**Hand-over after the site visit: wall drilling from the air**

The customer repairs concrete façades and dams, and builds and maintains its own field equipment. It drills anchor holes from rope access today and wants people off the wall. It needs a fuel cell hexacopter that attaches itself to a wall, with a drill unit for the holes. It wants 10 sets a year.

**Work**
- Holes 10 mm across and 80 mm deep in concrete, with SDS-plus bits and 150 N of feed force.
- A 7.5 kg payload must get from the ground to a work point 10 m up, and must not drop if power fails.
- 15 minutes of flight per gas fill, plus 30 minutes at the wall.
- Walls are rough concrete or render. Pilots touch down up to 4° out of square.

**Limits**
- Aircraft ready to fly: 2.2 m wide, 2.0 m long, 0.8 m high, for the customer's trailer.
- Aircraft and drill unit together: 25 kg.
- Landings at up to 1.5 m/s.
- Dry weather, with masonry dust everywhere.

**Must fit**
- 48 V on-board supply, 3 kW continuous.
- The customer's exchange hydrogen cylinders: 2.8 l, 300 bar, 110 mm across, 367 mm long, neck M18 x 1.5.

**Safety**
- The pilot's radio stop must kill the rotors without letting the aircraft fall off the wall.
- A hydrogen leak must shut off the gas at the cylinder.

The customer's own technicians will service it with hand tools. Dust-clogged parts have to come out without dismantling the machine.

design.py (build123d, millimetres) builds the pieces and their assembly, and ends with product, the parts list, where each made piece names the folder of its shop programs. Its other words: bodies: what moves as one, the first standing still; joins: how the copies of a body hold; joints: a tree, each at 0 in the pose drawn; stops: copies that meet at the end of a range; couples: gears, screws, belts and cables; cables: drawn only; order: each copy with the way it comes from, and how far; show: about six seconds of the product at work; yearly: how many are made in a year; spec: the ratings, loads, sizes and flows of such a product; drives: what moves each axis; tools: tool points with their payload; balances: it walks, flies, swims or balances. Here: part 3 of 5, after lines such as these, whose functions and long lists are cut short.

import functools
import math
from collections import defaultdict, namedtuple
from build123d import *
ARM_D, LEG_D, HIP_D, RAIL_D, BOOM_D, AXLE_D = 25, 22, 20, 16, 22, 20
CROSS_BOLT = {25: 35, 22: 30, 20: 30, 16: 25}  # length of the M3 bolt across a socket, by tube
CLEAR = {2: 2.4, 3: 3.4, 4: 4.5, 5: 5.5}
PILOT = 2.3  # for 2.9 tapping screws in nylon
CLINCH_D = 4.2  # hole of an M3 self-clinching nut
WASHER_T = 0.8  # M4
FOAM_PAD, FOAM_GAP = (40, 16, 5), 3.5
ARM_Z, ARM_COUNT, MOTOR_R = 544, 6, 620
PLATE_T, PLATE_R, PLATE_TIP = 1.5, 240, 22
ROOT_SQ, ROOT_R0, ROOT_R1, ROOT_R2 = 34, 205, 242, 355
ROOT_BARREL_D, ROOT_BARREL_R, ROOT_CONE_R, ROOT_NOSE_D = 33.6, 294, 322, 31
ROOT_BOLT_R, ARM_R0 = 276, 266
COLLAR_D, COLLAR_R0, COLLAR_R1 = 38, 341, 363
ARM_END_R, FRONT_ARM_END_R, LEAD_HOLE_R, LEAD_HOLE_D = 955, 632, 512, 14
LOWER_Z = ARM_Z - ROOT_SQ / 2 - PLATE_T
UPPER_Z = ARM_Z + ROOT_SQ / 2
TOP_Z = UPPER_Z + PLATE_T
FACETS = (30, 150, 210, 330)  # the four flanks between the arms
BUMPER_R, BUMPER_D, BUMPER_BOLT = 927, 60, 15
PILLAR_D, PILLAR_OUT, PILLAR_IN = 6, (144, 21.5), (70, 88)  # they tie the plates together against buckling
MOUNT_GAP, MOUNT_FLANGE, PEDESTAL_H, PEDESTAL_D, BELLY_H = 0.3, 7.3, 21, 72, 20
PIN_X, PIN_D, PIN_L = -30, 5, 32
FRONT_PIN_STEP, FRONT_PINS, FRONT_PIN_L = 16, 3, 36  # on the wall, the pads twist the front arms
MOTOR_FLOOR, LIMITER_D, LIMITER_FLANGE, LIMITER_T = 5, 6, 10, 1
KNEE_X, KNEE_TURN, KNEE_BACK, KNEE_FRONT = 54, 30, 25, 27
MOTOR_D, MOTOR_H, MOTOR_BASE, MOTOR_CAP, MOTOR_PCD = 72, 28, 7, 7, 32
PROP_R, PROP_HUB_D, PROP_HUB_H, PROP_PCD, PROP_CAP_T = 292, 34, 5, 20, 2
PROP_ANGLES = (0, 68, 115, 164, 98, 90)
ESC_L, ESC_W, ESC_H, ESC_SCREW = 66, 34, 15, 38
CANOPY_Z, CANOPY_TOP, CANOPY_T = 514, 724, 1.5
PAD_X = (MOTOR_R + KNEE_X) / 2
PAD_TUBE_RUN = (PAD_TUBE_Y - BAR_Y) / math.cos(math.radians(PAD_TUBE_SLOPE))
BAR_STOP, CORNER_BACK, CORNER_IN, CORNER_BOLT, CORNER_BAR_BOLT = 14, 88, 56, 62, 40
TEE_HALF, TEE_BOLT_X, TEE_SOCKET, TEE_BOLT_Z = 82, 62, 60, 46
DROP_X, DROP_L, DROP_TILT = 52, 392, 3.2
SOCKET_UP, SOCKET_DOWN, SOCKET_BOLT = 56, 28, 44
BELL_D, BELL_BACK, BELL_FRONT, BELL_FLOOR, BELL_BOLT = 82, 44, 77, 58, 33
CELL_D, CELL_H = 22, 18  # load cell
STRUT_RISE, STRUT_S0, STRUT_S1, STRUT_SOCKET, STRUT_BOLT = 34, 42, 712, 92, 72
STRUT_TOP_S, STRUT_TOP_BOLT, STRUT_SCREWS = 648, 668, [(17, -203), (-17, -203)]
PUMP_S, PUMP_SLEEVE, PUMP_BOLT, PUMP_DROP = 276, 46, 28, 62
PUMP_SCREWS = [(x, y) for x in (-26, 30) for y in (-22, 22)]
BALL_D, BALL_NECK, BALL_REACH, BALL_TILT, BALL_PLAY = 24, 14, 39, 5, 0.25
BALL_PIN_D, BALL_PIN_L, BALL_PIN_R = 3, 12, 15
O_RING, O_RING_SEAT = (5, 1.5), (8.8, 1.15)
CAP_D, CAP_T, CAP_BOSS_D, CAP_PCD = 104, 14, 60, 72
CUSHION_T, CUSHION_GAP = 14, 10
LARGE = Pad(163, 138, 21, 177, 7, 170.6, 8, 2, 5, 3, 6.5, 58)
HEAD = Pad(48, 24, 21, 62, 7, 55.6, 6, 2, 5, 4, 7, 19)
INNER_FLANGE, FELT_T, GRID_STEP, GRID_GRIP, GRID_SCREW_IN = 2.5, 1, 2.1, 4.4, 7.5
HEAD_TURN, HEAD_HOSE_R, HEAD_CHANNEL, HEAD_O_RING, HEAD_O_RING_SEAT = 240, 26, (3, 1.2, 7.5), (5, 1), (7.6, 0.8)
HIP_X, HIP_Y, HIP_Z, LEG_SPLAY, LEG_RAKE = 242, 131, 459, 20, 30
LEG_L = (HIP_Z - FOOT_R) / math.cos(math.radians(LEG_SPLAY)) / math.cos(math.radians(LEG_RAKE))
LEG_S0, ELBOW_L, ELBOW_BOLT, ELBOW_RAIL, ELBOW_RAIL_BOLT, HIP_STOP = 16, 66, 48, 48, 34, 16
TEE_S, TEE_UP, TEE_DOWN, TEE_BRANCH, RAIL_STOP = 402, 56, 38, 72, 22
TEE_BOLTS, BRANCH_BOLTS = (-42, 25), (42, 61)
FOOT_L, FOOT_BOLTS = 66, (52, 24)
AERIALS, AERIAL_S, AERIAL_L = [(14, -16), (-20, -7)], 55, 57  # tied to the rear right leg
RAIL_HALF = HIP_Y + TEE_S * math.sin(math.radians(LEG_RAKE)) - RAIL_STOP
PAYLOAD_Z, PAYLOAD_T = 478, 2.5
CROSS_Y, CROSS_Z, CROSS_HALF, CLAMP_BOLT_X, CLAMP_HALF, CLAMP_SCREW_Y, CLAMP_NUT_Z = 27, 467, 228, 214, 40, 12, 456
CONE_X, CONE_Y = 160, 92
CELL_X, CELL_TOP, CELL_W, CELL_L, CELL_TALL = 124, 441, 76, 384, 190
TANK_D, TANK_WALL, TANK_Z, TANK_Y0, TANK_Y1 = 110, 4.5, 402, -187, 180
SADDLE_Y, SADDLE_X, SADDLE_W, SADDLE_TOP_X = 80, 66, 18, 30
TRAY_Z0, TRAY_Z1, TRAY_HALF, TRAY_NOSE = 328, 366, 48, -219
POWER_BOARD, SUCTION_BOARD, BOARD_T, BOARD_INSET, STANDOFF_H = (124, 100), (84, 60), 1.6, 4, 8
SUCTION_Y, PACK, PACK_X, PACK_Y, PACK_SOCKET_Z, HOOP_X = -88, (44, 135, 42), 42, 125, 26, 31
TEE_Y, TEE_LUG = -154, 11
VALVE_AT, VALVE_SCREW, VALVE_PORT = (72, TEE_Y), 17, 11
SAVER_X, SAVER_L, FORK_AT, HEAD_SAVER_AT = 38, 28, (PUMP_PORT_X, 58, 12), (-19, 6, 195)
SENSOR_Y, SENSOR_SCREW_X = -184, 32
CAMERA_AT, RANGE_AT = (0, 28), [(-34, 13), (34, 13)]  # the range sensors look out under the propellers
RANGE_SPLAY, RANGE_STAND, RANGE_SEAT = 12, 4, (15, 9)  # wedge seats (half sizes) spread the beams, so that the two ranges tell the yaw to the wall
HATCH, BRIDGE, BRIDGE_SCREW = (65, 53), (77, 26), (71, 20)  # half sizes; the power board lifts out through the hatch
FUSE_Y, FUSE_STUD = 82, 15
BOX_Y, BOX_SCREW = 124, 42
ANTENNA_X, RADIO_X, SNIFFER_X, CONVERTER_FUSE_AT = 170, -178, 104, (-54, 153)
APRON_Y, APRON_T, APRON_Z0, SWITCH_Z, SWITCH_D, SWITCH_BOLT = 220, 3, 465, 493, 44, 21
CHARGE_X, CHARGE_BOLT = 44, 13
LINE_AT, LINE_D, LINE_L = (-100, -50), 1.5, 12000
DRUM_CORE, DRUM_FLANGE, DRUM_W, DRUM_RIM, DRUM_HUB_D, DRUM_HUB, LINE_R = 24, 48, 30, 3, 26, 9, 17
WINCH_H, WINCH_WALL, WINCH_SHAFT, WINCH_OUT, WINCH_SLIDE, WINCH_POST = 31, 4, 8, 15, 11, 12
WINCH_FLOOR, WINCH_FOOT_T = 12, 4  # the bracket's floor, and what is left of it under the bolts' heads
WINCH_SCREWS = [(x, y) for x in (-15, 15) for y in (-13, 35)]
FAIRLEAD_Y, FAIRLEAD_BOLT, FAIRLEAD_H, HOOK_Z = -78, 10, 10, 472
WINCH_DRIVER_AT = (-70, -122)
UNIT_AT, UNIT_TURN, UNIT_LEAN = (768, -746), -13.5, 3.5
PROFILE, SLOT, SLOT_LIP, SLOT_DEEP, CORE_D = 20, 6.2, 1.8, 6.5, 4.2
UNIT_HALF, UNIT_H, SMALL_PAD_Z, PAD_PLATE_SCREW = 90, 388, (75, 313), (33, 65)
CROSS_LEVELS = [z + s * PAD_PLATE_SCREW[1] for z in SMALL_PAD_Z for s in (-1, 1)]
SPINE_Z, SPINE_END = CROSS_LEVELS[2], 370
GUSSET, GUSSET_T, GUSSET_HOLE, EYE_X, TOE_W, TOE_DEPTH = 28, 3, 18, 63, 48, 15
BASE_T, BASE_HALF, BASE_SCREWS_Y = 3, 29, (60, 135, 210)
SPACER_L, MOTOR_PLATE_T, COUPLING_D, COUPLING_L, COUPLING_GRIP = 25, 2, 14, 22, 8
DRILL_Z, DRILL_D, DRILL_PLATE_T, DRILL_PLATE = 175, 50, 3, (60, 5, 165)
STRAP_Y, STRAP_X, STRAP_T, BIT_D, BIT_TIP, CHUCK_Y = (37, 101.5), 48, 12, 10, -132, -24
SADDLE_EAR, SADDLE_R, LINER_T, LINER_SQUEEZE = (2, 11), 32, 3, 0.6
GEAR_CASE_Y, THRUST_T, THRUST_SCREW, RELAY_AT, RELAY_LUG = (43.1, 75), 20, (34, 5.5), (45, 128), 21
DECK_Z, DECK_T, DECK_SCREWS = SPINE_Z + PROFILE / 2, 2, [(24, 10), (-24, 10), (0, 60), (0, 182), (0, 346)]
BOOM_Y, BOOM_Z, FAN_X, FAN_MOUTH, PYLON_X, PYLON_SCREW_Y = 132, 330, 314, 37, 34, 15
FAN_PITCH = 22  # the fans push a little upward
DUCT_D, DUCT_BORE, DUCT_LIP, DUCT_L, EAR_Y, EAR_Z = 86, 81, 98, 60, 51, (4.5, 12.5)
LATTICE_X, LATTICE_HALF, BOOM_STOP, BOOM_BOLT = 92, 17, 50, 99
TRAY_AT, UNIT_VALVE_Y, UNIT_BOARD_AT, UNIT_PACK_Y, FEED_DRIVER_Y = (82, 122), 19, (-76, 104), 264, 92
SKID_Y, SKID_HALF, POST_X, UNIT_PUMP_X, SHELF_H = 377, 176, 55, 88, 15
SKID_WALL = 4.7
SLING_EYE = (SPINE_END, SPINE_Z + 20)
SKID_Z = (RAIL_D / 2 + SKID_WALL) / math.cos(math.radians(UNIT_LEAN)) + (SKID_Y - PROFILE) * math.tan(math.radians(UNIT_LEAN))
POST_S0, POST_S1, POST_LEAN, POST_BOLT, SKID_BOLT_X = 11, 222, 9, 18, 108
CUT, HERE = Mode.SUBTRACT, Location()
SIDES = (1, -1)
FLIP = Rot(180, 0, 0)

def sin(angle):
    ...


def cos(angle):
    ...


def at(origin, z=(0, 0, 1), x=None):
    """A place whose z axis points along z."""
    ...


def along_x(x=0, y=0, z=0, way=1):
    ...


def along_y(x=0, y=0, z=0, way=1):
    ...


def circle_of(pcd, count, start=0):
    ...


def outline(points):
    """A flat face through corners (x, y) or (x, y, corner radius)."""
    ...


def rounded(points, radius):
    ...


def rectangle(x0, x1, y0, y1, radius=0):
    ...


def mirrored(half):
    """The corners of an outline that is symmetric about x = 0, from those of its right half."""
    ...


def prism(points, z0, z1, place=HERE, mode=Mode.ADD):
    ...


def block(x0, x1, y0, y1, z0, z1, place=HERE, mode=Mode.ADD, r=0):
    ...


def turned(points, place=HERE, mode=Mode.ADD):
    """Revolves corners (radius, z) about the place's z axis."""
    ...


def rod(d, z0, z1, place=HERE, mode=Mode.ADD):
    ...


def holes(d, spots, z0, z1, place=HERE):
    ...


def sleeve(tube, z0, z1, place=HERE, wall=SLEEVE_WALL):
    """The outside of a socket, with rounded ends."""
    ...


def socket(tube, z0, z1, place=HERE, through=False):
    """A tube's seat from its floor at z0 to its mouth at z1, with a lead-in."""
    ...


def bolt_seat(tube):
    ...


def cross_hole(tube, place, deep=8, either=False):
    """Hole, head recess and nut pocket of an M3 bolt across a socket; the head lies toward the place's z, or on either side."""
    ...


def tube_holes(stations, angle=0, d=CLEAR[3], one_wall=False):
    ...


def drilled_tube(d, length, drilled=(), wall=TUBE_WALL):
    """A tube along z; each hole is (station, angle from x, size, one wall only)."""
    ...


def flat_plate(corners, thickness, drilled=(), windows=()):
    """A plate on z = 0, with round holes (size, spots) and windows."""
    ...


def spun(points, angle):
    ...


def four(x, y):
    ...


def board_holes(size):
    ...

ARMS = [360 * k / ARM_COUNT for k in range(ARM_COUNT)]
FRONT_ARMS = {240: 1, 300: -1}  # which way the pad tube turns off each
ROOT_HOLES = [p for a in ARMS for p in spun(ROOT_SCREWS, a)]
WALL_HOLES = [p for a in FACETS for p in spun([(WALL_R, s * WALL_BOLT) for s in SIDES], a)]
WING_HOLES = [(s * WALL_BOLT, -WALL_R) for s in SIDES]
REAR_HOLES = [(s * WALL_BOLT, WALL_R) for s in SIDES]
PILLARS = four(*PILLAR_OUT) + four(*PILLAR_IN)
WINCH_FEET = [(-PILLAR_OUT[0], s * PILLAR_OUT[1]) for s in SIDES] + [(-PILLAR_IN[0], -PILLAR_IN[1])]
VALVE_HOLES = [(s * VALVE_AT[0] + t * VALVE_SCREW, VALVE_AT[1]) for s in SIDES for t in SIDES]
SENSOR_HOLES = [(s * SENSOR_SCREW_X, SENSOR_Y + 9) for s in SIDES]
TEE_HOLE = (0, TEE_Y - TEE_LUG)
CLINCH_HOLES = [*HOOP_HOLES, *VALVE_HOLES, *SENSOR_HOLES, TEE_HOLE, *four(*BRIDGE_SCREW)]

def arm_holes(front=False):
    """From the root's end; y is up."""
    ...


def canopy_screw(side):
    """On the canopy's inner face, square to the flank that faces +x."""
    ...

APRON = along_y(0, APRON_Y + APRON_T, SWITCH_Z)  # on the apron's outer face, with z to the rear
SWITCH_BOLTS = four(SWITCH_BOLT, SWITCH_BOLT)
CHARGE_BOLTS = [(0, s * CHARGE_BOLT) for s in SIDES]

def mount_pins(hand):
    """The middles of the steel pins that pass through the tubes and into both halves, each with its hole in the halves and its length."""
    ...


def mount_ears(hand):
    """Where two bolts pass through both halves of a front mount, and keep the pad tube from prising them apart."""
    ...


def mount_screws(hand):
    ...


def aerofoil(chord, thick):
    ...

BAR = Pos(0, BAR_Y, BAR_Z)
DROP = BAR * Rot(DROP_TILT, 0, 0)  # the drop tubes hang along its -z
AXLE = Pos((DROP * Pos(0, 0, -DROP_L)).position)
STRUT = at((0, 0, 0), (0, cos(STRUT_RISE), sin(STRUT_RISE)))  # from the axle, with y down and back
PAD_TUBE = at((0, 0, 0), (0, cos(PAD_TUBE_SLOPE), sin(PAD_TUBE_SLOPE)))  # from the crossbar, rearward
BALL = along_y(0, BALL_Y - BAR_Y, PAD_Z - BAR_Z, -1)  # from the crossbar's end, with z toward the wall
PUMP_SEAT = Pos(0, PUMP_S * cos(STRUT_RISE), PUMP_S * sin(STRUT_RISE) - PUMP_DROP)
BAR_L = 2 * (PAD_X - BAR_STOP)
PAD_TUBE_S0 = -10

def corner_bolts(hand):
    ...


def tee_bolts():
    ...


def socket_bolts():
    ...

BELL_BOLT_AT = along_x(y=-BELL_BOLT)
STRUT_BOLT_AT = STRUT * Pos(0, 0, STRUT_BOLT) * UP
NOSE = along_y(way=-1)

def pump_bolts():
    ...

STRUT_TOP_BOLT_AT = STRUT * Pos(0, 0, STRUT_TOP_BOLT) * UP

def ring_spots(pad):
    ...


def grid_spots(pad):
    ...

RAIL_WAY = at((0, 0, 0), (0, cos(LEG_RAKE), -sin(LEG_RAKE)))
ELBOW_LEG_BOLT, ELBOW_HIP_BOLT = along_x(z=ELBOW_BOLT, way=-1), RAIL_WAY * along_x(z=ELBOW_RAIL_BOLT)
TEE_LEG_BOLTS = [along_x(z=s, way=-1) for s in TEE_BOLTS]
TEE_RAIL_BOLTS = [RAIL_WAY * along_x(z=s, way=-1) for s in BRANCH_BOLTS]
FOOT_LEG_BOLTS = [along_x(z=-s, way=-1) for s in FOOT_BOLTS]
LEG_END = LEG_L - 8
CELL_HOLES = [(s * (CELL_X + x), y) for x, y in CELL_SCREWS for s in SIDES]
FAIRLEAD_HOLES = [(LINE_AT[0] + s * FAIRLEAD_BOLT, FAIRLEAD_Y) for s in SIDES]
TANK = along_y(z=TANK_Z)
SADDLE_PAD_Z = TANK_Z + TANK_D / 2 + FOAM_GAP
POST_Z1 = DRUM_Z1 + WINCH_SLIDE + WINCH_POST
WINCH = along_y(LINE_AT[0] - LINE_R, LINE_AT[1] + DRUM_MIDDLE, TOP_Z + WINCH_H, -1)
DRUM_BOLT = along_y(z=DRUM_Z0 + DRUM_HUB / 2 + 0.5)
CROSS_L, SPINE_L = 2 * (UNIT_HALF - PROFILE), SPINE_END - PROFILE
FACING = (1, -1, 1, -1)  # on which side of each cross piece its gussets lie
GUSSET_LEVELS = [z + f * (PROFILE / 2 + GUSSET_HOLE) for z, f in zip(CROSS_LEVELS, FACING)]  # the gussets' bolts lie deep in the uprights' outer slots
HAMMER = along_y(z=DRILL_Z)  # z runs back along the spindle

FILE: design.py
def make_hammer_body():
    r = DRILL_D / 2
    with BuildPart() as body:
        turned([(6.03, 22), (21, 22), (r, 26), (r, 190, 12), (17, 205, 5), (0, 205), (0, 42), (6.03, 42)], HAMMER)
        sections = [Pos(0, y, z) * outline(rectangle(-w / 2, w / 2, -d / 2, d / 2, 12)) for y, z, w, d in ((142, 160, 34, 52), (148, 135, 36, 48), (153, 104, 34, 50))]
        loft(sections)
        block(-6, 6, 108, 124, 132, 152, r=4)
        # The gear case lies between the front saddle and the thrust block, and its flat takes the torque against the plate
        prism(rectangle(-r + 1, r - 1, DRILL_Z - r - 1, DRILL_Z + r - 3, 8), -GEAR_CASE_Y[1], -GEAR_CASE_Y[0], along_y(way=-1))
        block(-17, 17, 56, GEAR_CASE_Y[1], DRILL_Z, DRILL_Z + r, r=3)
        holes(4.5, [(148 + s * 2.5, 138) for s in SIDES], 8, r, along_x())  # the relay's leads pass in here to the trigger's terminals
        for y in range(168, 190, 6):
            for s in SIDES:
                block(s * r - 2, s * r + 2, y, y + 3, DRILL_Z - 7, DRILL_Z + 7, mode=CUT)
    return body.part


def make_hammer_foot():
    with BuildPart() as foot:
        prism([(92, 70), (188, 70, 6), (190, 92, 8), (178, 104), (110, 104, 10), (92, 90, 5)], -33, 33, along_x())
        chamfer(foot.edges().group_by(Axis.X)[0] + foot.edges().group_by(Axis.X)[-1], 3)
    return foot.part


def make_hammer_battery():
    with BuildPart() as battery:
        block(-31, 31, 98, 182, 44, 70, r=8)
        fillet(battery.edges().group_by(Axis.Z)[0], 5)
    return battery.part


def make_hammer_chuck():
    """SDS-plus, for a 10 mm shank: two driving keys and two sprung locking balls."""
    with BuildPart() as chuck:
        ribs = [(11, CHUCK_Y, 2), (13, CHUCK_Y + 7), (15, CHUCK_Y + 7), (16.5, CHUCK_Y + 14), (18.5, CHUCK_Y + 14), (19.5, CHUCK_Y + 22), (21.5, CHUCK_Y + 22, 1)]
        turned([(BIT_D / 2, CHUCK_Y), *ribs, (21.5, 21.5, 2), (6, 21.5), (6, 41.5), (0, 41.5), (0, 16), (BIT_D / 2, 16)])
        for s in SIDES:
            block(-1.4, 1.4, *sorted((s * 4.1, s * 6)), -14, 16)
            with Locations((s * 7.4, 0, 2)):
                Sphere(3)
    return chuck.part


def make_drill_bit():
    with BuildPart() as bit:
        rod(BIT_D, CHUCK_Y - 12, 16)
        for s in SIDES:
            block(-1.5, 1.5, *sorted((s * 4, s * 6)), -15, 16, mode=CUT)
            rod(6.2, -12, 3.9, Pos(s * 7.4, 0), CUT)
        step = (CHUCK_Y - 12 - BIT_TIP - 4) / 30
        loft([Pos(0, 0, BIT_TIP + 4 + k * step) * Rot(0, 0, 30 * k) * aerofoil(BIT_D - 0.4, 5.6) for k in range(31)])
        prism([(-5, BIT_TIP + 4), (-5, BIT_TIP + 2.5), (0, BIT_TIP), (5, BIT_TIP + 2.5), (5, BIT_TIP + 4)], -1, 1, along_y(way=-1))
    return bit.part


PYLON_HOLES = [(x, BOOM_Y + y) for x, y in four(PYLON_X, PYLON_SCREW_Y)]
TRAY_VALVES = [(TRAY_AT[0], TRAY_AT[1] + s * UNIT_VALVE_Y) for s in SIDES]
TRAY_HOLES = [(x + s * VALVE_SCREW, y) for x, y in TRAY_VALVES for s in SIDES]
UNIT_BOARD_HOLES = [(UNIT_BOARD_AT[0] + x, UNIT_BOARD_AT[1] + y) for x, y in spun(board_holes(SUCTION_BOARD), 90)]
UNIT_HOOP_HOLES = [(s * HOOP_X, UNIT_PACK_Y) for s in SIDES]


def make_deck():
    corners = mirrored([(38, 1, 2), (38, 56, 8), (108, 56, 6), (108, 166, 6), (72, 176, 8), (72, 240, 6), (38, 252, 8), (38, 354, 4)])
    drilled = [(CLEAR[3], PYLON_HOLES + TRAY_HOLES + UNIT_BOARD_HOLES), (CLINCH_D, UNIT_HOOP_HOLES), (CLEAR[4], DECK_SCREWS)]
    return flat_plate(corners, DECK_T, drilled, [rectangle(-94, -58, 76, 132, 6), rectangle(-30, 30, 192, 246, 6), rectangle(-16, 16, 20, 48, 6), rectangle(-16, 16, 258, 330, 6), rectangle(71, 93, 90, 154, 6)])


def make_valve_tray():
    with BuildPart() as tray:
        block(-24, 24, -40, 40, 0, 13, r=6)
        fillet(tray.edges().group_by(Axis.Z)[-1], 2.5)
        block(-21.5, 21.5, -36, 36, 8, 13, mode=CUT, r=3)
        holes(CLEAR[3], four(VALVE_SCREW, UNIT_VALVE_Y), 0, 8)
    return tray.part


BOOM_H = BOOM_Z - DECK_Z - DECK_T
PYLON_TOP = BOOM_H + 34


def pylon_bolts():
    return [along_y(s * PYLON_X, 0, BOOM_H, -1) for s in SIDES]


def make_pylon():
    """Stands on the deck, carries the boom, and has a shelf for the receiver."""
    with BuildPart() as pylon:
        for s in SIDES:
            prism(mirrored([(PYLON_SCREW_Y + 6, 0), (PYLON_SCREW_Y + 6, 12), (10, BOOM_H)]), s * PYLON_X - 4, s * PYLON_X + 4, along_x())
            prism(rounded([(-11, 16), (11, 16), (0, BOOM_H - 14)], 2.5), s * PYLON_X - 4, s * PYLON_X + 4, along_x(), CUT)
        sleeve(BOOM_D, -PYLON_X - 9, PYLON_X + 9, along_x(z=BOOM_H))
        prism([(-52, PYLON_TOP), (-52, PYLON_TOP - 3), (-12, PYLON_TOP - 6), (-8, BOOM_H), (2, BOOM_H), (2, PYLON_TOP)], -18, 18, along_x())
        socket(BOOM_D, -PYLON_X - 9, PYLON_X + 9, along_x(z=BOOM_H), through=True)
        for bolt in pylon_bolts():
            cross_hole(BOOM_D, bolt)
        holes(PILOT, four(PYLON_X, PYLON_SCREW_Y), 0, 10)
    return pylon.part


EAR_SPOTS = [(s * EAR_Y, z) for s in SIDES for z in EAR_Z]
CRADLE_BOLT = Pos(BOOM_BOLT, 0, 0) * along_y()

def make_fan_cradle():
    """z runs along the fan's axis, and the boom leaves along +x."""
    r, h = DUCT_D / 2 + 0.2, LATTICE_HALF
    with BuildPart() as cradle:
        block(BOOM_STOP - 4, LATTICE_X, -h, h, -h, h)
        middle, wide = (BOOM_STOP + LATTICE_X) / 2, (LATTICE_X - BOOM_STOP) / 2 - 3
        panes = [[(-wide + 3, s * (h - 3)), (wide - 3, s * (h - 3)), (0, s * 2.2)] for s in SIDES] + [[(s * wide, 5 - h), (s * wide, h - 5), (s * 3, 0)] for s in SIDES]
        for turn in (0, 90):
            for pane in panes:
                prism(pane, -h, h, Pos(middle, 0, 0) * Rot(turn, 0, 0), CUT)
        block(BOOM_STOP + 3, LATTICE_X - 3, 2.5 - h, h - 2.5, 2.5 - h, h - 2.5, mode=CUT)
        sleeve(BOOM_D, LATTICE_X - 2, BOOM_BOLT + 8, along_x(), 4.6)
        rod(2 * r + 8, -h, h)
        block(1.5, 6, -EAR_Y - 4.5, EAR_Y + 4.5, 0, h)
        split(bisect_by=Plane.YZ.offset(1.5))
        rod(2 * r, -h, h, mode=CUT)
        socket(BOOM_D, BOOM_STOP, BOOM_BOLT + 8, along_x())
        cross_hole(BOOM_D, CRADLE_BOLT)
        holes(CLEAR[3], EAR_SPOTS, 0, 7, along_x())
        holes(6.4, EAR_SPOTS, 6, 30, along_x())
    return cradle.part


def make_fan_duct():
    """z runs back from the cradle's middle; with its ears, motor and stators."""
    r, bore, lip, z0 = DUCT_D / 2, DUCT_BORE / 2, DUCT_LIP / 2, -FAN_MOUTH
    with BuildPart() as duct:
        turned([(bore, z0 + 9, 8), (bore + 4, z0, 1.5), (lip, z0, 1.5), (lip, z0 + 5), (r, z0 + 10, 3), (r, z0 + DUCT_L), (bore, z0 + DUCT_L)])
        turned([(2.53, 1), (17, 1), (17, 30), (9, 40, 4), (0, 40), (0, 13), (2.53, 13)])
        for k in range(5):
            block(16, bore + 1, -0.7, 0.7, 6, 20, Rot(0, 0, 72 * k))
        for s in SIDES:
            block(-1.5, 1.5, *sorted((s * (r - 1), s * (EAR_Y + 4.5))), 0, LATTICE_HALF)
        holes(CLEAR[3], EAR_SPOTS, -2, 2, along_x())
    return duct.part


def make_fan_nose():
    """The fixed nose cone on its five stays."""
    with BuildPart() as nose:
        turned([(0, 1 - FAN_MOUTH), (5, 2 - FAN_MOUTH, 6), (15, -20), (15, -18), (0, -18)])
        for k in range(5):
            block(10, DUCT_BORE / 2 - 0.03, -1, 1, -25, -21, Rot(0, 0, 18 + 72 * k))
    return nose.part


def make_fan_rotor():
    with BuildPart() as rotor:
        turned([(0, -17), (15, -17), (17, 0.5), (2.5, 0.5), (2.5, 12.5), (0, 12.5)])
        for k in range(12):
            prism([(14, -6), (39, -8.5), (39.8, 0), (39, 8.5), (14, 6)], -0.5, 0.5, Rot(0, 0, 30 * k) * Pos(0, 0, -8) * Rot(-42, 0, 0))
    return rotor.part


POST = Pos(POST_X, 0, 0) * Rot(0, -POST_LEAN, 0)  # from the skid's middle
SKID_ENDS = [Pos(0, SKID_Y, SKID_Z) * Rot(0, 0, turn) for turn in (0, 180)]
YOKE_BOLTS = [end * POST * along_y(z=POST_S1 - POST_BOLT, way=s) for end, s in zip(SKID_ENDS, SIDES)]


def make_yoke():
    """Caps the spine, holds the two posts, and has the eye for the sling's rear leg."""
    h = PROFILE / 2 + 0.15
    with BuildPart() as yoke:
        block(-14, 14, SPINE_END - 12, SKID_Y + 4, SPINE_Z - 14, SPINE_Z + 14, r=2)
        y, z = SLING_EYE
        prism([(y - 9, SPINE_Z), (y + 9, SPINE_Z), (y + 9, z + 9, 8), (y - 9, z + 9, 8)], -3, 3, along_x())
        rod(7, -3, 3, along_x(0, y, z), CUT)
        for end in SKID_ENDS:
            sleeve(RAIL_D, POST_S1 - 38, POST_S1 + 5, end * POST)
        for end in SKID_ENDS:
            socket(RAIL_D, -POST_S1, 38 - POST_S1, end * POST * FLIP)
        block(-h, h, SPINE_END - 12, SPINE_END, SPINE_Z - h, SPINE_Z + h, mode=CUT)
        rod(CLEAR[5], SPINE_END, SKID_Y + 5, along_y(z=SPINE_Z), CUT)
        for bolt in YOKE_BOLTS:
            cross_hole(RAIL_D, bolt)
    return yoke.part


POST_FOOT_BOLTS = [POST * along_y(z=POST_S0 + POST_BOLT), along_y(SKID_BOLT_X)]
SHELF_SPOTS = [(UNIT_PUMP_X, s * 17) for s in SIDES]


def make_post_foot():
    """Sits on the skid, at +x, and has a shelf for a pump."""
    with BuildPart() as foot:
        sleeve(RAIL_D, POST_X - 17, SKID_BOLT_X + 10, along_x(), SKID_WALL)
        sleeve(RAIL_D, 0, 42, POST, SKID_WALL - 0.2)
        block(POST_X + 8, SKID_BOLT_X + 16, -22, 22, SHELF_H - 4, SHELF_H, r=5)
        socket(RAIL_D, POST_X - 17, SKID_BOLT_X + 10, along_x(), through=True)
        socket(RAIL_D, POST_S0, 42, POST)
        for bolt in POST_FOOT_BOLTS:
            cross_hole(RAIL_D, bolt)
        holes(CLEAR[3], SHELF_SPOTS, 0, SHELF_H)
    return foot.part


def make_small_pump_head():
    with BuildPart() as head:
        block(-18.5, 36, -21, 21, 0, 16, r=8)
        block(20, 36, -16, 16, 16, 28, r=4)
        rod(4.5, 28, 38, Pos(28, 6))  # nipple for 6 x 4 hose
        holes(3, [(0, y) for _, y in SHELF_SPOTS], 0, 7)
    return head.part


def make_small_pump_motor():
    with BuildPart() as motor:
        turned([(0, 16), (17.5, 16), (17.5, 62, 2), (6, 62), (6, 65), (0, 65)])
        for s in SIDES:
            block(-7, 7, s * 17.5 - 3, s * 17.5 + 3, 47, 51, mode=CUT)
            block(s * 12 - 0.4, s * 12 + 0.4, -2, 2, 62, 68)
    return motor.part


# ======== Tubes: size, length and holes
TUBES = {
    "Arm tube": (ARM_D, ARM_END_R - ARM_R0, arm_holes()),
    "Front arm tube": (ARM_D, FRONT_ARM_END_R - ARM_R0, arm_holes(True)),
    "Pad tube": (ARM_D, PAD_TUBE_RUN + KNEE_BACK - PAD_TUBE_S0, tube_holes([CORNER_BOLT - PAD_TUBE_S0], 90) + tube_holes([PAD_TUBE_RUN - PAD_TUBE_S0], 90, PIN_D)),
    "Crossbar": (ARM_D, BAR_L, tube_holes([BAR_L / 2 + s * (PAD_X - CORNER_BAR_BOLT) for s in SIDES], 90) + tube_holes([BAR_L / 2 + s * TEE_BOLT_X for s in SIDES], DROP_TILT)),
    "Drop tube": (ARM_D, DROP_L - BAR_STOP - 14, tube_holes([SOCKET_BOLT - 13, DROP_L - TEE_BOLT_Z - 13], 90)),
    "Axle": (AXLE_D, 2 * DROP_X + 18, tube_holes([9, 2 * DROP_X + 9])),
    "Strut": (ARM_D, STRUT_S1 - STRUT_S0, tube_holes([s - STRUT_S0 for s in (STRUT_BOLT, PUMP_S - PUMP_BOLT, PUMP_S + PUMP_BOLT, STRUT_TOP_BOLT)], 90)),
    "Leg tube": (LEG_D, LEG_END - LEG_S0, tube_holes([s - LEG_S0 for s in (ELBOW_BOLT, *[TEE_S + t for t in TEE_BOLTS], *[LEG_L - t for t in FOOT_BOLTS])])),
    "Leg rail": (RAIL_D, 2 * RAIL_HALF, tube_holes([RAIL_HALF + s * (RAIL_HALF + RAIL_STOP - t) for t in BRANCH_BOLTS for s in SIDES])),
    "Hip rail": (HIP_D, 2 * (HIP_Y - HIP_STOP), tube_holes([HIP_Y - HIP_STOP + s * (HIP_Y - ELBOW_RAIL_BOLT) for s in SIDES], -LEG_SPLAY)
                 + tube_holes([HIP_Y - HIP_STOP + s * CLAMP_SCREW_Y for s in SIDES])),
    "Cross tube": (RAIL_D, 2 * CROSS_HALF, tube_holes([CROSS_HALF + s * CLAMP_BOLT_X for s in SIDES], 90, CLEAR[4]), 1.5),
    "Cell spacer": (10, PAYLOAD_Z - CELL_TOP, [], 2.5),
    "Pillar": (PILLAR_D, ROOT_SQ, [], 1.2),
    "Motor spacer": (10, SPACER_L, [], 2),
    "Saddle spacer": (8, DRILL_D / 2 - SADDLE_EAR[1], [], 1.5),
    "Boom": (BOOM_D, 2 * (FAN_X - BOOM_STOP), tube_holes([FAN_X - BOOM_STOP + s * PYLON_X for s in SIDES]) + tube_holes([FAN_X - BOOM_STOP + s * (FAN_X - BOOM_BOLT) for s in SIDES], 90 - FAN_PITCH)),
    "Post": (RAIL_D, POST_S1 - POST_S0, tube_holes([POST_BOLT, POST_S1 - POST_S0 - POST_BOLT], 90)),
    "Skid": (RAIL_D, 2 * SKID_HALF, tube_holes([SKID_HALF + s * SKID_BOLT_X for s in SIDES])),
}


def make_tube(name):
    return drilled_tube(*TUBES[name])


# ======== Where every copy goes, and in which order
PLACES, BODIES, JOINS, ORDER, JOINTS, DRIVES, COUPLES = defaultdict(list), defaultdict(list), [], [], [], [], []
DOWN = (0, 0, -1)
TAPE = "glue"  # light modules stick on with double-sided foam tape, and peel off
# Screws into metal threads go in with threadlocker, which also seals those in the pads' plates; the M5 ports have their own seals.


def way_of(place, way=(0, 0, 1)):
    return [round(v, 5) for v in (place * Pos(way)).position - place.position]


def point(place, *xyz):
    return [round(v, 3) for v in (place * Pos(*xyz or (0, 0, 0))).position]


def copy_of(name, place, body=None):
    PLACES[name].append(place)
    copy = f"{name}-{len(PLACES[name])}"
    BODIES[body].append(copy)
    return copy


def put(steps, name, places, way=(0, 0, 1), travel=30, body=None, join=None, then=None):
    """Fits copies of a piece, each from the way given in its own frame; join: (other copy, kind); then: a second move outward. Returns the last copy."""
    batches = defaultdict(list)
    for place in places if isinstance(places, list) else [places]:
        copy = copy_of(name, place, body)
        batches[tuple(way_of(place, way))].append(copy)
        if join:
            JOINS.append([copy, *join])
    for direction, batch in batches.items():
        move = {"path": [[v * travel for v in direction], then]} if then else {"from": list(direction), "travel": travel}
        steps.append({"put": batch, **(move if steps else {})})
    return copy


def put_unit(steps, parts, place, way=(0, 0, 1), travel=30):
    """Fits the parts (name, body) of one bought unit together."""
    batch = [copy_of(name, place, body) for name, body in parts]
    steps.append({"put": batch, "from": way_of(place, way), "travel": travel} if steps else {"put": batch})
    return batch


def put_group(steps, name, inner, place=HERE, way=(0, 0, 1), travel=30, then=None):
    direction = way_of(place, way)
    move = {"path": [[v * travel for v in direction], then]} if then else {"from": direction, "travel": travel}
    steps += [{"group": name, "steps": inner}, {"put": ["@" + name], **(move if steps else {})}]


def spots(place, points, z=0, turn=HERE):
    return [place * Pos(x, y, z) * turn for x, y in points]


def screw(steps, size, places, body=None, kind="Cap screw"):
    put(steps, f"{kind} {size}", places, travel=float(size.split("x")[1]) + 2, body=body)


def button(steps, size, places, body=None):
    screw(steps, size, places, body, "Button screw")


def bolt(steps, size, places, grip, body=None, nut_way=12):
    """Screws whose heads bear at the places, with lock nuts at the far side of the grip."""
    put(steps, f"Lock nut {size[:2]}", [p * Pos(0, 0, -grip) * FLIP for p in places], travel=nut_way, body=body)
    screw(steps, size, places, body)


def cross_bolts(steps, tube, places):
    bolt(steps, f"M3x{CROSS_BOLT[tube]}", [p * Pos(0, 0, bolt_seat(tube)) for p in places], 2 * bolt_seat(tube))


def inserts(steps, size, places, host):
    put(steps, f"Insert {size}", places, travel=10, join=(host, "press"))  # knurled, and melted in with a hot tip


def board_on(steps, name, place, points, plate):
    """A board on four standoffs; place is on top of a plate of that thickness."""
    put(steps, "Standoff", spots(place, points))
    button(steps, "M3x5", spots(place, points, -plate, FLIP))
    put(steps, name, place * Pos(0, 0, STANDOFF_H))
    button(steps, "M3x5", spots(place, points, STANDOFF_H + BOARD_T))


def clinch_nuts(steps, places, host):
    put(steps, "Clinch nut M3", places, travel=5, join=(host, "press"))


def battery_on(steps, place):
    inner = []
    put(steps, "Battery", place)
    hoop = put(inner, "Battery hoop", place)
    put(inner, "Foam pad", place * Pos(0, 0, PACK[2] + FOAM_GAP) * FLIP, travel=50, join=(hoop, "glue"))
    put_group(steps, hoop.lower(), inner, place, travel=50)
    screw(steps, "M3x8", spots(place, [(s * HOOP_X, 0) for s in SIDES], 4))


def bearing(steps, place, body):
    """A ball bearing 625 into the seat at a block's inner face; its inner ring turns with the body."""
    return put_unit(steps, [("Bearing outer ring", None), ("Bearing inner ring", body)], place, DOWN, 10)


def pad_parts(size, pad, place, body=None):
    """The steps that fill a lip, lay in its felt, seal it to its plate with silicone, and fit ring, grid and ports; and the lip."""
    steps, back = [], place * Pos(0, 0, -pad.plate)
    lip = put(steps, f"{size} lip", place, body=body)
    put(steps, f"{size} lip fill", place, DOWN, body=body)
    put(steps, f"{size} felt", place, DOWN, body=body)
    plate = put(steps, f"{size} pad plate", place, DOWN, body=body, join=(lip, "glue"))
    put(steps, f"{size} pad ring", place, body=body)
    screw(steps, f"M{pad.size}x8", spots(place, ring_spots(pad), pad.grip), body)
    if pad is HEAD:
        put(steps, f"O-ring {HEAD_O_RING[0]}x{HEAD_O_RING[1]}", place * Pos(0, 0, -HEAD_O_RING_SEAT[1] / 2), travel=25)
        put(steps, "Head pad grid", place, join=(plate, "glue"))
        put(steps, "Hose barb", back * Pos(0, -pad.port) * FLIP, travel=8)
    else:
        put(steps, f"{size} pad grid", place, body=body)
        screw(steps, "M2x8", spots(place, grid_spots(pad), GRID_GRIP), body)
        put(steps, "Pressure sensor", back * Pos(0, pad.port) * FLIP, travel=8, body=body)
        put(steps, "Hose fitting", back * Pos(0, -pad.port) * FLIP, travel=8, body=body)
    return steps, lip


def pad_on(steps, name, size, pad, place, kind, thread, heads, body=None):
    """Builds a pad aside, screws it on, and tucks in its filter."""
    inner, lip = pad_parts(size, pad, place, body)
    put_group(steps, name, inner, place)
    screw(steps, thread, heads, body, kind)
    put(steps, f"{size} filter", place * Pos(0, 0, pad.grid), body=body, join=(lip, "press"))


def fit_power_plant():
    top = PAYLOAD_Z + PAYLOAD_T
    put(ORDER, "Payload plate", Pos(0, 0, PAYLOAD_Z))
    hips = []
    put(hips, "Hip clamp", HERE)
    put(hips, "Cross tube", [along_x(-CROSS_HALF, s * CROSS_Y, CROSS_Z) for s in SIDES], DOWN, 40)
    put(hips, "Hip clamp", Rot(0, 0, 180), (1, 0, 0), 40)
    put_group(ORDER, "hip frame", hips, way=DOWN)
    bolt(ORDER, "M4x30", spots(HERE, four(CLAMP_BOLT_X, CROSS_Y), top), top - CLAMP_NUT_Z)
    put(ORDER, "Fairlead", Pos(*LINE_AT, top))
    bolt(ORDER, "M3x16", spots(HERE, FAIRLEAD_HOLES, top + 6), 6 + PAYLOAD_T)
    for k, place in enumerate(spots(HERE, four(CONE_X, CONE_Y), top)):
        steps = []
        cone = put(steps, "Frame cone", place)
        inserts(steps, "M5x8", [place * FLIP, place * Pos(0, 0, LOWER_Z - top)], cone)
        put_group(ORDER, f"cone {k + 1}", steps)
    button(ORDER, "M5x10", spots(HERE, four(CONE_X, CONE_Y), PAYLOAD_Z, FLIP))
    for s in SIDES:
        steps, place = [], Pos(0, s * SADDLE_Y)
        saddle = put(steps, "Cylinder saddle", place)
        inserts(steps, "M4x8", spots(place, [(t * SADDLE_TOP_X, 0) for t in SIDES], PAYLOAD_Z) + spots(place, [(t * SADDLE_X, 0) for t in SIDES], TRAY_Z1, FLIP), saddle)
        put(steps, "Foam pad", place * Pos(0, 0, SADDLE_PAD_Z) * FLIP, travel=100, join=(saddle, "glue"))
        put_group(ORDER, f"saddle {s}", steps, way=DOWN)
    screw(ORDER, "M4x10", spots(HERE, four(SADDLE_TOP_X, SADDLE_Y), top))
    steps = []
    put(steps, "Hydrogen cylinder", TANK)
    put(steps, "Regulator", along_y(0, TANK_Y0, TANK_Z, -1))
    put_group(ORDER, "cylinder", steps, way=DOWN, travel=100)
    put(ORDER, "Cylinder tray", HERE, DOWN)
    screw(ORDER, "M4x16", spots(HERE, four(SADDLE_X, SADDLE_Y), TRAY_Z1 - 8, FLIP))
    put(ORDER, "Cell spacer", spots(HERE, CELL_HOLES, CELL_TOP), DOWN)
    for turn in (0, 180):
        put(ORDER, "Fuel cell", Rot(0, 0, turn) * Pos(CELL_X, 0, CELL_TOP), DOWN, 150)
    screw(ORDER, "M4x45", spots(HERE, CELL_HOLES, top))


def leg_place(x, y):
    """The leg at the corner with these signs."""
    down = Vector(x * sin(LEG_SPLAY) * cos(LEG_RAKE), y * sin(LEG_RAKE), -cos(LEG_SPLAY) * cos(LEG_RAKE))
    inward = (Vector(0, -y, 0) + down * sin(LEG_RAKE)).normalized()
    return Plane((x * HIP_X, y * HIP_Y, HIP_Z), inward.cross(down), down).location


def fit_landing_gear():
    """The hip rails are bonded into clamps and elbows, for a hard landing twists them; the legs unbolt."""
    for k, x in enumerate(SIDES):
        side = Rot(0, 0, 90 - 90 * x)
        rail = put(ORDER, "Hip rail", side * along_y(HIP_X, HIP_STOP - HIP_Y, HIP_Z), DOWN, 180, join=(f"Hip clamp-{k + 1}", "glue"))
        screw(ORDER, "2.9x32", [side * along_x(HIP_X + 13, s * CLAMP_SCREW_Y, HIP_Z) for s in SIDES], kind="Tapping screw")
        for y in (-1, 1):
            steps, leg = [], leg_place(x, y)
            tee, foot = leg * Pos(0, 0, TEE_S), leg * Pos(0, 0, LEG_L)
            put(steps, "Leg tube", leg * Pos(0, 0, LEG_S0))
            put(steps, "Hip elbow", leg, DOWN, 60, join=(rail, "glue"))
            put(steps, "Leg tee", tee, travel=200)
            put(steps, "Foot", foot, travel=70)
            cross_bolts(steps, LEG_D, [leg * ELBOW_LEG_BOLT, *[tee * b for b in TEE_LEG_BOLTS], *[foot * b for b in FOOT_LEG_BOLTS]])
            put_group(ORDER, f"leg {x} {y}", steps, way=(0, y, 0), travel=70)
            if y < 0:
                put(ORDER, "Leg rail", tee * RAIL_WAY * Pos(0, 0, RAIL_STOP), travel=60)
            cross_bolts(ORDER, HIP_D, [leg * ELBOW_HIP_BOLT * (HERE if x == y else FLIP)])
            cross_bolts(ORDER, RAIL_D, [tee * b for b in TEE_RAIL_BOLTS])


def fit_winch(steps):
    """The aircraft flies without the drill unit, and hoists it only when it hangs on the wall with its rotors stopped."""
    inner, body = [], "winch"
    bracket = put(inner, "Winch bracket", HERE)
    motor = put_unit(inner, [("Winch motor", None), ("Winch shaft", body)], WINCH, DOWN, WINCH_OUT + 5)
    screw(inner, "M4x8", spots(WINCH, WINCH_SCREWS, WINCH_WALL))
    drum = put(inner, "Winch drum", WINCH, travel=WINCH_SLIDE - 0.5, body=body, then=[0, 0, 60])
    seat = bolt_seat(RAIL_D)
    bolt(inner, f"M3x{CROSS_BOLT[RAIL_D]}", [WINCH * DRUM_BOLT * Pos(0, 0, seat)], 2 * seat, body)
    put(inner, f"Dowel pin {PIN_D}x{FRONT_PIN_L}", WINCH * Pos(0, 0, POST_Z1 - FRONT_PIN_L), travel=FRONT_PIN_L + 2, join=(bracket, "glue"))
    put_group(steps, "winch", inner)
    bolt(steps, "M3x50", spots(HERE, WINCH_FEET, TOP_Z + WINCH_FOOT_T), TOP_Z + WINCH_FOOT_T - LOWER_Z)
    JOINTS.append({"name": "winch", "type": "hinge", "on": "frame", "moves": body, "at": point(WINCH), "axis": [0, 1, 0]})
    JOINTS.append({"name": "hook", "type": "cord", "on": "frame", "moves": "hook", "at": [*LINE_AT, PAYLOAD_Z + PAYLOAD_T], "axis": list(DOWN), "range": [0, LINE_L]})
    DRIVES.append({"joint": "winch", "by": motor, "rated": 2, "peak": 5, "speed": 360})
    COUPLES.append({"follows": "hook", "drive": "winch", "ratio": round(math.radians(LINE_R), 4), "drum": drum})


def fit_main_switch(steps):
    switch = put_unit(steps, [("Main switch", None), ("Main switch knob", "main switch")], APRON, travel=55)
    bolt(steps, "M3x12", spots(APRON, SWITCH_BOLTS, 3), 3 + APRON_T, nut_way=55)
    put(steps, "Charge socket", APRON * Pos(CHARGE_X, 0), travel=20)
    bolt(steps, "M3x10", spots(APRON * Pos(CHARGE_X, 0), CHARGE_BOLTS, 2), 2 + APRON_T)
    JOINTS.append({"name": "main switch", "type": "hinge", "on": "frame", "moves": "main switch", "at": point(APRON), "axis": [0, 1, 0], "range": [0, 90], "holds_by": switch})


def fit_centre_frame():
    steps, floor, grip = [], Pos(0, 0, LOWER_Z + PLATE_T), ROOT_SQ + 2 * PLATE_T
    lower = put(steps, "Lower plate", Pos(0, 0, LOWER_Z))
    put(steps, "Grommet", floor * Pos(0, TEE_Y), travel=8)
    board_on(steps, "Power board", floor, board_holes(POWER_BOARD), PLATE_T)
    put(steps, "Converter", floor * Pos(0, -BOX_Y))
    bolt(steps, "M3x8", spots(floor, [(s * BOX_SCREW, -BOX_Y) for s in SIDES], 2), 2 + PLATE_T)
    put(steps, "Rotor power switch", floor * Pos(0, BOX_Y))
    put(steps, "Hybrid controller", Pos(0, BOX_Y, LOWER_Z) * FLIP)
    bolt(steps, "M3x10", spots(floor, [(s * BOX_SCREW, BOX_Y) for s in SIDES], 2), 4 + PLATE_T)
    put(steps, "Converter fuse", floor * Pos(*CONVERTER_FUSE_AT), join=(lower, TAPE))
    put(steps, "Arm root", [Rot(0, 0, a) * along_x(z=ARM_Z) for a in ARMS], (0, 1, 0))
    button(steps, "M3x8", spots(HERE, ROOT_HOLES, LOWER_Z, FLIP))
    for facet in FACETS:
        inner = []
        wall = put(inner, "Side wall", Rot(0, 0, facet))
        inserts(inner, "M3x4", [Rot(0, 0, facet) * canopy_screw(s) for s in SIDES], wall)
        put_group(steps, f"wall {facet}", inner, travel=40)
    put(steps, "Rear wall", HERE, travel=70)
    put(steps, "Pillar", spots(floor, PILLARS))
    inner, roof = [], Pos(0, 0, TOP_Z)
    plate = put(inner, "Upper plate", Pos(0, 0, UPPER_Z))
    clinch_nuts(inner, spots(HERE, CLINCH_HOLES, UPPER_Z, FLIP), plate)
    board_on(inner, "Suction board", roof * Pos(0, SUCTION_Y), board_holes(SUCTION_BOARD), PLATE_T)
    put_group(steps, "upper deck", inner)
    button(steps, "M3x8", spots(roof, ROOT_HOLES))
    bolt(steps, "M3x45", spots(roof, WALL_HOLES + REAR_HOLES + [p for p in PILLARS if p not in WINCH_FEET]), grip)
    fit_winch(steps)
    fit_main_switch(steps)
    for s in SIDES:
        battery_on(steps, roof * Pos(s * PACK_X, PACK_Y))
        put(steps, "Vent valve", roof * Pos(s * VALVE_AT[0], VALVE_AT[1]))
    put(steps, "Hose tee", roof * Pos(0, TEE_Y, VALVE_PORT))
    screw(steps, "M3x6", spots(roof, [*VALVE_HOLES, TEE_HOLE], 2))
    put(steps, "Saver valve", [roof * along_x(s * SAVER_X, TEE_Y, VALVE_PORT) for s in SIDES], (0, 1, 0))
    bracket = put(steps, "Sensor bracket", roof * Pos(0, SENSOR_Y))
    screw(steps, "M3x8", spots(roof, SENSOR_HOLES, 3))
    bridge = put(steps, "Controller bridge", roof)
    button(steps, "M3x5", spots(roof, four(*BRIDGE_SCREW), PLATE_T))
    put(steps, "Flight controller", roof * Pos(0, 0, PLATE_T), join=(bridge, TAPE))
    for name, place in (("Satellite antenna", Pos(ANTENNA_X, 0)), ("Radio", Pos(RADIO_X, 0) * Rot(0, 0, 90)), ("Pack fuse", Pos(0, FUSE_Y)),
                        ("Hydrogen sensor", Pos(SNIFFER_X, 0)), ("Winch driver", Pos(*WINCH_DRIVER_AT))):
        put(steps, name, roof * place, join=(plate, TAPE))
    put_group(ORDER, "centre frame", steps)
    button(ORDER, "M5x10", spots(floor, four(CONE_X, CONE_Y)))
    put(ORDER, "Aerial", spots(leg_place(1, 1), AERIALS, AERIAL_S), (0, -1, 0))
    put(ORDER, "Hook", Pos(*LINE_AT, HOOK_Z), DOWN, 200, "hook")
    for a in ARMS:
        steps, arm = [], Rot(0, 0, a) * along_x(z=ARM_Z)
        tube = put(steps, "Front arm tube" if a in FRONT_ARMS else "Arm tube", arm * Pos(0, 0, ARM_R0))
        put(steps, "Arm ferrule", arm * Pos(0, 0, ROOT_R2), DOWN, 130, join=(tube, "glue"))
        put_group(ORDER, f"arm {a:.0f}", steps, arm, travel=100)
        put(ORDER, "Lock collar", arm * Pos(0, 0, COLLAR_R0), travel=(FRONT_ARM_END_R if a in FRONT_ARMS else ARM_END_R) - COLLAR_R0 + 5)
    bolt(ORDER, "M3x40", [Rot(0, 0, a) * Pos(ROOT_BOLT_R, 0, ARM_Z + ROOT_BARREL_D / 2) for a in ARMS], ROOT_BARREL_D)
    return bracket


def fit_front_frame(bracket):
    steps, head, bell = [], [], []
    put(steps, "Double tee", DROP)
    put(steps, "Crossbar", BAR * along_x(-BAR_L / 2), travel=BAR_L / 2 + TEE_HALF + 5)
    put(steps, "Drop tube", [DROP * Pos(s * DROP_X, 0, 13 - DROP_L) for s in SIDES], DOWN, 55)
    cross_bolts(steps, ARM_D, [DROP * b for b in tee_bolts()])
    sockets = [DROP * Pos(s * DROP_X, 0, -DROP_L) * Rot(0, 0, 90 - 90 * s) for s in SIDES]
    put(head, "Head barrel", AXLE)
    put(head, "Axle", DROP * along_x(-DROP_X - 9, 0, -DROP_L), travel=100)
    put(head, "Head socket", sockets, (1, 0, 0), 40)
    cross_bolts(head, AXLE_D, [p * socket_bolts()[1] for p in sockets])
    put_group(steps, "head", head, DROP, DOWN, 55)
    cross_bolts(steps, ARM_D, [p * socket_bolts()[0] for p in sockets])
    put(steps, "Strut", AXLE * STRUT * Pos(0, 0, STRUT_S0), travel=60)
    put(steps, "Pump bracket", AXLE, way_of(STRUT), STRUT_S1 - PUMP_S + PUMP_SLEEVE + 5)
    put(steps, "Strut fitting", HERE, way_of(STRUT), 75)
    cross_bolts(steps, ARM_D, [AXLE * b for b in (STRUT_BOLT_AT, STRUT_TOP_BOLT_AT)])
    screw(steps, "2.9x38", [AXLE * b * Pos(0, 0, bolt_seat(ARM_D)) for b in pump_bolts()], kind="Tapping screw")
    put(steps, "Vacuum pump", AXLE * PUMP_SEAT, DOWN)
    screw(steps, "M3x10", spots(AXLE * PUMP_SEAT, PUMP_SCREWS, 5))
    nose = AXLE * NOSE
    put(bell, "Head bell", nose)
    put(bell, "Load cell", nose * Pos(0, 0, BELL_FLOOR))
    screw(bell, "M5x12", nose * Pos(0, 0, BELL_FLOOR - 6) * FLIP)
    face = nose * Pos(0, 0, BELL_FLOOR + CELL_H + HEAD.plate) * Rot(0, 0, HEAD_TURN)
    pad_on(bell, "head pad", "Head", HEAD, face, "Button screw", "M5x10", face)
    put_group(steps, "bell", bell, nose)
    cross_bolts(steps, ARM_D, [AXLE * BELL_BOLT_AT])
    put(steps, "Hose fork", AXLE * PUMP_SEAT * Pos(FORK_AT), (-1, 0, 0))
    put(steps, "Head saver valve", AXLE * STRUT * Pos(HEAD_SAVER_AT), (-1, 0, 0))
    for hand, name in ((1, "Right corner"), (-1, "Left corner")):
        inner, end = [], BAR * Pos(hand * PAD_X, 0)
        corner = put(inner, name, end)
        inserts(inner, "M3x4", spots(end * BALL, circle_of(CAP_PCD, 4, 45)), corner)
        put_group(steps, name.lower(), inner, way=(hand, 0, 0), travel=50)
        put(steps, "Pad tube", end * PAD_TUBE * Pos(0, 0, PAD_TUBE_S0) * Rot(0, 0, 180), travel=110)
        cross_bolts(steps, ARM_D, [end * b for b in corner_bolts(hand)])
    put_group(ORDER, "front frame", steps, way=(0, -1, 0), travel=80)
    bolt(ORDER, "M4x45", spots(HERE, STRUT_SCREWS, TOP_Z), ROOT_SQ + 2 * PLATE_T)
    bolt(ORDER, "M3x45", spots(HERE, WING_HOLES, TOP_Z), ROOT_SQ + 2 * PLATE_T)
    for name, places, stand, splay in (("Camera", [CAMERA_AT], 0, 0), ("Range sensor", RANGE_AT, RANGE_STAND, RANGE_SPLAY)):
        put(ORDER, name, [Pos(x, SENSOR_Y - stand, TOP_Z + z) * Rot(0, 0, math.copysign(splay, x)) * along_y(way=-1) for x, z in places], travel=12, join=(bracket, TAPE))


def mount_place(a):
    return Rot(0, 0, a) * Pos(MOTOR_R, 0, ARM_Z)

def fit_drives():
    for k, a in enumerate(ARMS):
        steps, place, hand, body = [], mount_place(a), FRONT_ARMS.get(a, 0), f"rotor {k + 1}"
        kind = {0: "Mount", 1: "Left mount", -1: "Right mount"}[hand]
        put(ORDER, "Arm grommet", Rot(0, 0, a) * along_x(LEAD_HOLE_R, 0, ARM_Z), (-1, 0, 0), 10)
        for pin, _, length in mount_pins(hand):
            put(ORDER, f"Dowel pin {PIN_D}x{length}", place * pin * Pos(0, 0, -length / 2), travel=length)
        top = put(steps, f"{kind} top", place)
        inserts(steps, "M3x4", spots(place, mount_screws(hand), MOUNT_GAP, FLIP), top)
        motor = place * Pos(0, 0, PEDESTAL_H)
        parts = [copy_of("Motor stator", motor), copy_of("Motor ring", motor, body), copy_of("Motor bell", motor * Rot(0, 0, PROP_ANGLES[k] - a), body)]
        steps.append({"put": parts, "from": [0, 0, 1], "travel": 20})
        put(steps, "Limiter", spots(motor, circle_of(MOTOR_PCD, 4, 45), -MOTOR_FLOOR), DOWN, 25)
        screw(steps, "M4x12", spots(motor, circle_of(MOTOR_PCD, 4, 45), -MOTOR_FLOOR - LIMITER_T, FLIP))
        put_group(ORDER, f"drive {k + 1}", steps)
        put(ORDER, f"{kind} base", place, DOWN)
        screw(ORDER, "M3x12", spots(place, mount_screws(hand), -MOUNT_FLANGE, FLIP))
        if hand:
            seats = spots(place, mount_ears(hand), MOUNT_FLANGE)
            put(ORDER, "Washer M4", seats + spots(place, mount_ears(hand), -MOUNT_FLANGE, FLIP), travel=12)
            bolt(ORDER, "M4x25", [seat * Pos(0, 0, WASHER_T) for seat in seats], 2 * (MOUNT_FLANGE + WASHER_T))
        put(ORDER, "Rotor controller", place * Pos(0, 0, -BELLY_H) * FLIP)
        screw(ORDER, "2.9x9.5", spots(place, [(s * ESC_SCREW, s * 14) for s in SIDES], -BELLY_H - 2, FLIP), kind="Tapping screw")
        if not hand:
            tip = Rot(0, 0, a) * along_x(BUMPER_R, 0, ARM_Z)
            put(ORDER, "Bumper", tip, travel=35)
            cross_bolts(ORDER, ARM_D, [tip * along_y(z=BUMPER_BOLT)])
        JOINTS.append({"name": body, "type": "hinge", "on": "frame", "moves": body, "at": point(motor), "axis": [0, 0, (-1) ** k]})
        DRIVES.append({"joint": body, "by": [parts[0], parts[2]], "rated": 1.4, "peak": 1.9, "speed": 30000})


def ball_place(hand):
    return BAR * Pos(hand * PAD_X, 0) * BALL


def fit_pads():
    for hand, body in ((1, "right pad"), (-1, "left pad")):
        ball = ball_place(hand)
        face = ball * Pos(0, 0, BALL_REACH + LARGE.plate)
        steps = []
        stud = put(steps, "Ball stud", ball, body=body)
        put(steps, f"Dowel pin {BALL_PIN_D}x{BALL_PIN_L}", ball * along_x(BALL_PIN_R - BALL_PIN_L), travel=BALL_PIN_L, body=body, join=(stud, "glue"))
        put_group(ORDER, stud.lower(), steps, ball)
        cap = put(ORDER, "Ball cap", ball, travel=45)
        screw(ORDER, "M3x12", spots(ball, circle_of(CAP_PCD, 4, 45), 7))
        cushion = put(ORDER, "Pad cushion", ball * Pos(0, 0, BALL_REACH - (CUSHION_GAP + CUSHION_T) / 2), join=(cap, "glue"))
        put(ORDER, f"O-ring {O_RING[0]}x{O_RING[1]}", ball * Pos(0, 0, BALL_REACH - O_RING_SEAT[1] / 2), travel=5, body=body)
        pad_on(ORDER, body, "Large", LARGE, face, "Button screw", "M5x12", face, body)
        JOINTS.append({"name": body, "type": "ball", "on": "frame", "moves": body, "at": point(ball), "axis": [0, -1, 0], "range": {"tilt": [-BALL_TILT, BALL_TILT], "lean": [-BALL_TILT, BALL_TILT], "turn": [-BALL_TILT, BALL_TILT]},
                       "holds_by": [cushion, f"Large pad plate-{len(PLACES['Large pad plate'])}"]})


def fit_canopy_and_propellers():
    steps = []
    canopy = put(steps, "Canopy", HERE)
    put(steps, "Centre panel", HERE, travel=180, join=(canopy, "glue"))
    put_group(ORDER, "canopy", steps, travel=220)
    button(ORDER, "M3x6", [Rot(0, 0, facet) * canopy_screw(s) * Pos(0, 0, CANOPY_T) for facet in FACETS for s in SIDES])
    for k, a in enumerate(ARMS):
        hub, body = mount_place(a) * Pos(0, 0, PEDESTAL_H + MOTOR_H) * Rot(0, 0, PROP_ANGLES[k] - a), f"rotor {k + 1}"
        put(ORDER, ("Propeller CCW", "Propeller CW")[k % 2], hub, body=body)
        put(ORDER, "Propeller cap", hub * Pos(0, 0, PROP_HUB_H), body=body)
        button(ORDER, "M3x12", spots(hub, circle_of(PROP_PCD, 4, 45), PROP_HUB_H + PROP_CAP_T), body)


UNIT = Pos(*UNIT_AT, PROFILE * sin(UNIT_LEAN)) * Rot(0, 0, UNIT_TURN) * Rot(-UNIT_LEAN, 0, 0)
MID, INNER = PROFILE / 2, UNIT_HALF - PROFILE


def slot_nuts(steps, places, travel):
    """Slides nuts in from the end of the slot that lies along each place's x, the farthest first."""
    for place in places:
        put(steps, "Slot nut", place, (1, 0, 0), travel)


def fit_cross_piece(unit, level):
    steps, z, f = [], CROSS_LEVELS[level], FACING[level]
    put(steps, "Spine cross piece" if z == SPINE_Z else "Cross piece", UNIT * at((0, MID, z), (1, 0, 0), (0, 0, -1)))
    gussets = [UNIT * at((s * (INNER - GUSSET_HOLE), MID, z + f * MID), (0, 0, f), (s, 0, 0)) for s in SIDES]
    tops = {SPINE_Z: DECK_SCREWS[0][0], CROSS_LEVELS[-1]: EYE_X}
    slot_nuts(steps, [UNIT * at((s * tops[z], MID, z + MID), x=(s, 0, 0)) for s in SIDES if z in tops] + gussets
              + [UNIT * at((s * PAD_PLATE_SCREW[0], 0, z), (0, -1, 0), (s, 0, 0)) for s in SIDES], INNER)
    put(steps, "Gusset", [UNIT * at((s * INNER, MID, z + f * MID), (0, s * f, 0), (-s, 0, 0)) for s in SIDES], (0, 1, 0))
    screw(steps, "M4x8", [p * Pos(0, 0, GUSSET_T) for p in gussets])
    put_group(unit, f"cross piece {z}", steps, UNIT, (0, -1, 0))


def bolt_gussets(unit, levels):
    """From outside, through the uprights, whose holes set the cross pieces' heights."""
    put(unit, "Flange nut M3", [UNIT * along_x(s * (INNER - GUSSET_T), MID, z, -s) for z in levels for s in SIDES], travel=12)
    screw(unit, "M3x25", [UNIT * along_x(s * (UNIT_HALF - SLOT_DEEP), MID, z, s) for z in levels for s in SIDES])


def fit_unit_frame(unit):
    """All but the top cross piece, which would stand over the deck's front screws."""
    right, left = [UNIT * Pos(s * (INNER + MID), MID, UNIT_H / 2) * Rot(0, 0, 180) for s in SIDES]
    put(unit, "Upright", right)
    for level in range(3):
        fit_cross_piece(unit, level)
    put(unit, "Upright", left, (1, 0, 0))
    bolt_gussets(unit, GUSSET_LEVELS[:3])
    steps = []
    put(steps, "Spine", UNIT * along_y(0, PROFILE + SPINE_L / 2, SPINE_Z))
    slot_nuts(steps, [UNIT * at((0, y, SPINE_Z - MID), DOWN, (0, 1, 0)) for y in BASE_SCREWS_Y] + [UNIT * at((0, y, DECK_Z), x=(0, 1, 0)) for x, y in DECK_SCREWS if not x], SPINE_L)
    put_group(unit, "spine", steps, UNIT, (0, 1, 0))
    screw(unit, "M5x25", UNIT * along_y(0, SLOT_DEEP, SPINE_Z, -1))
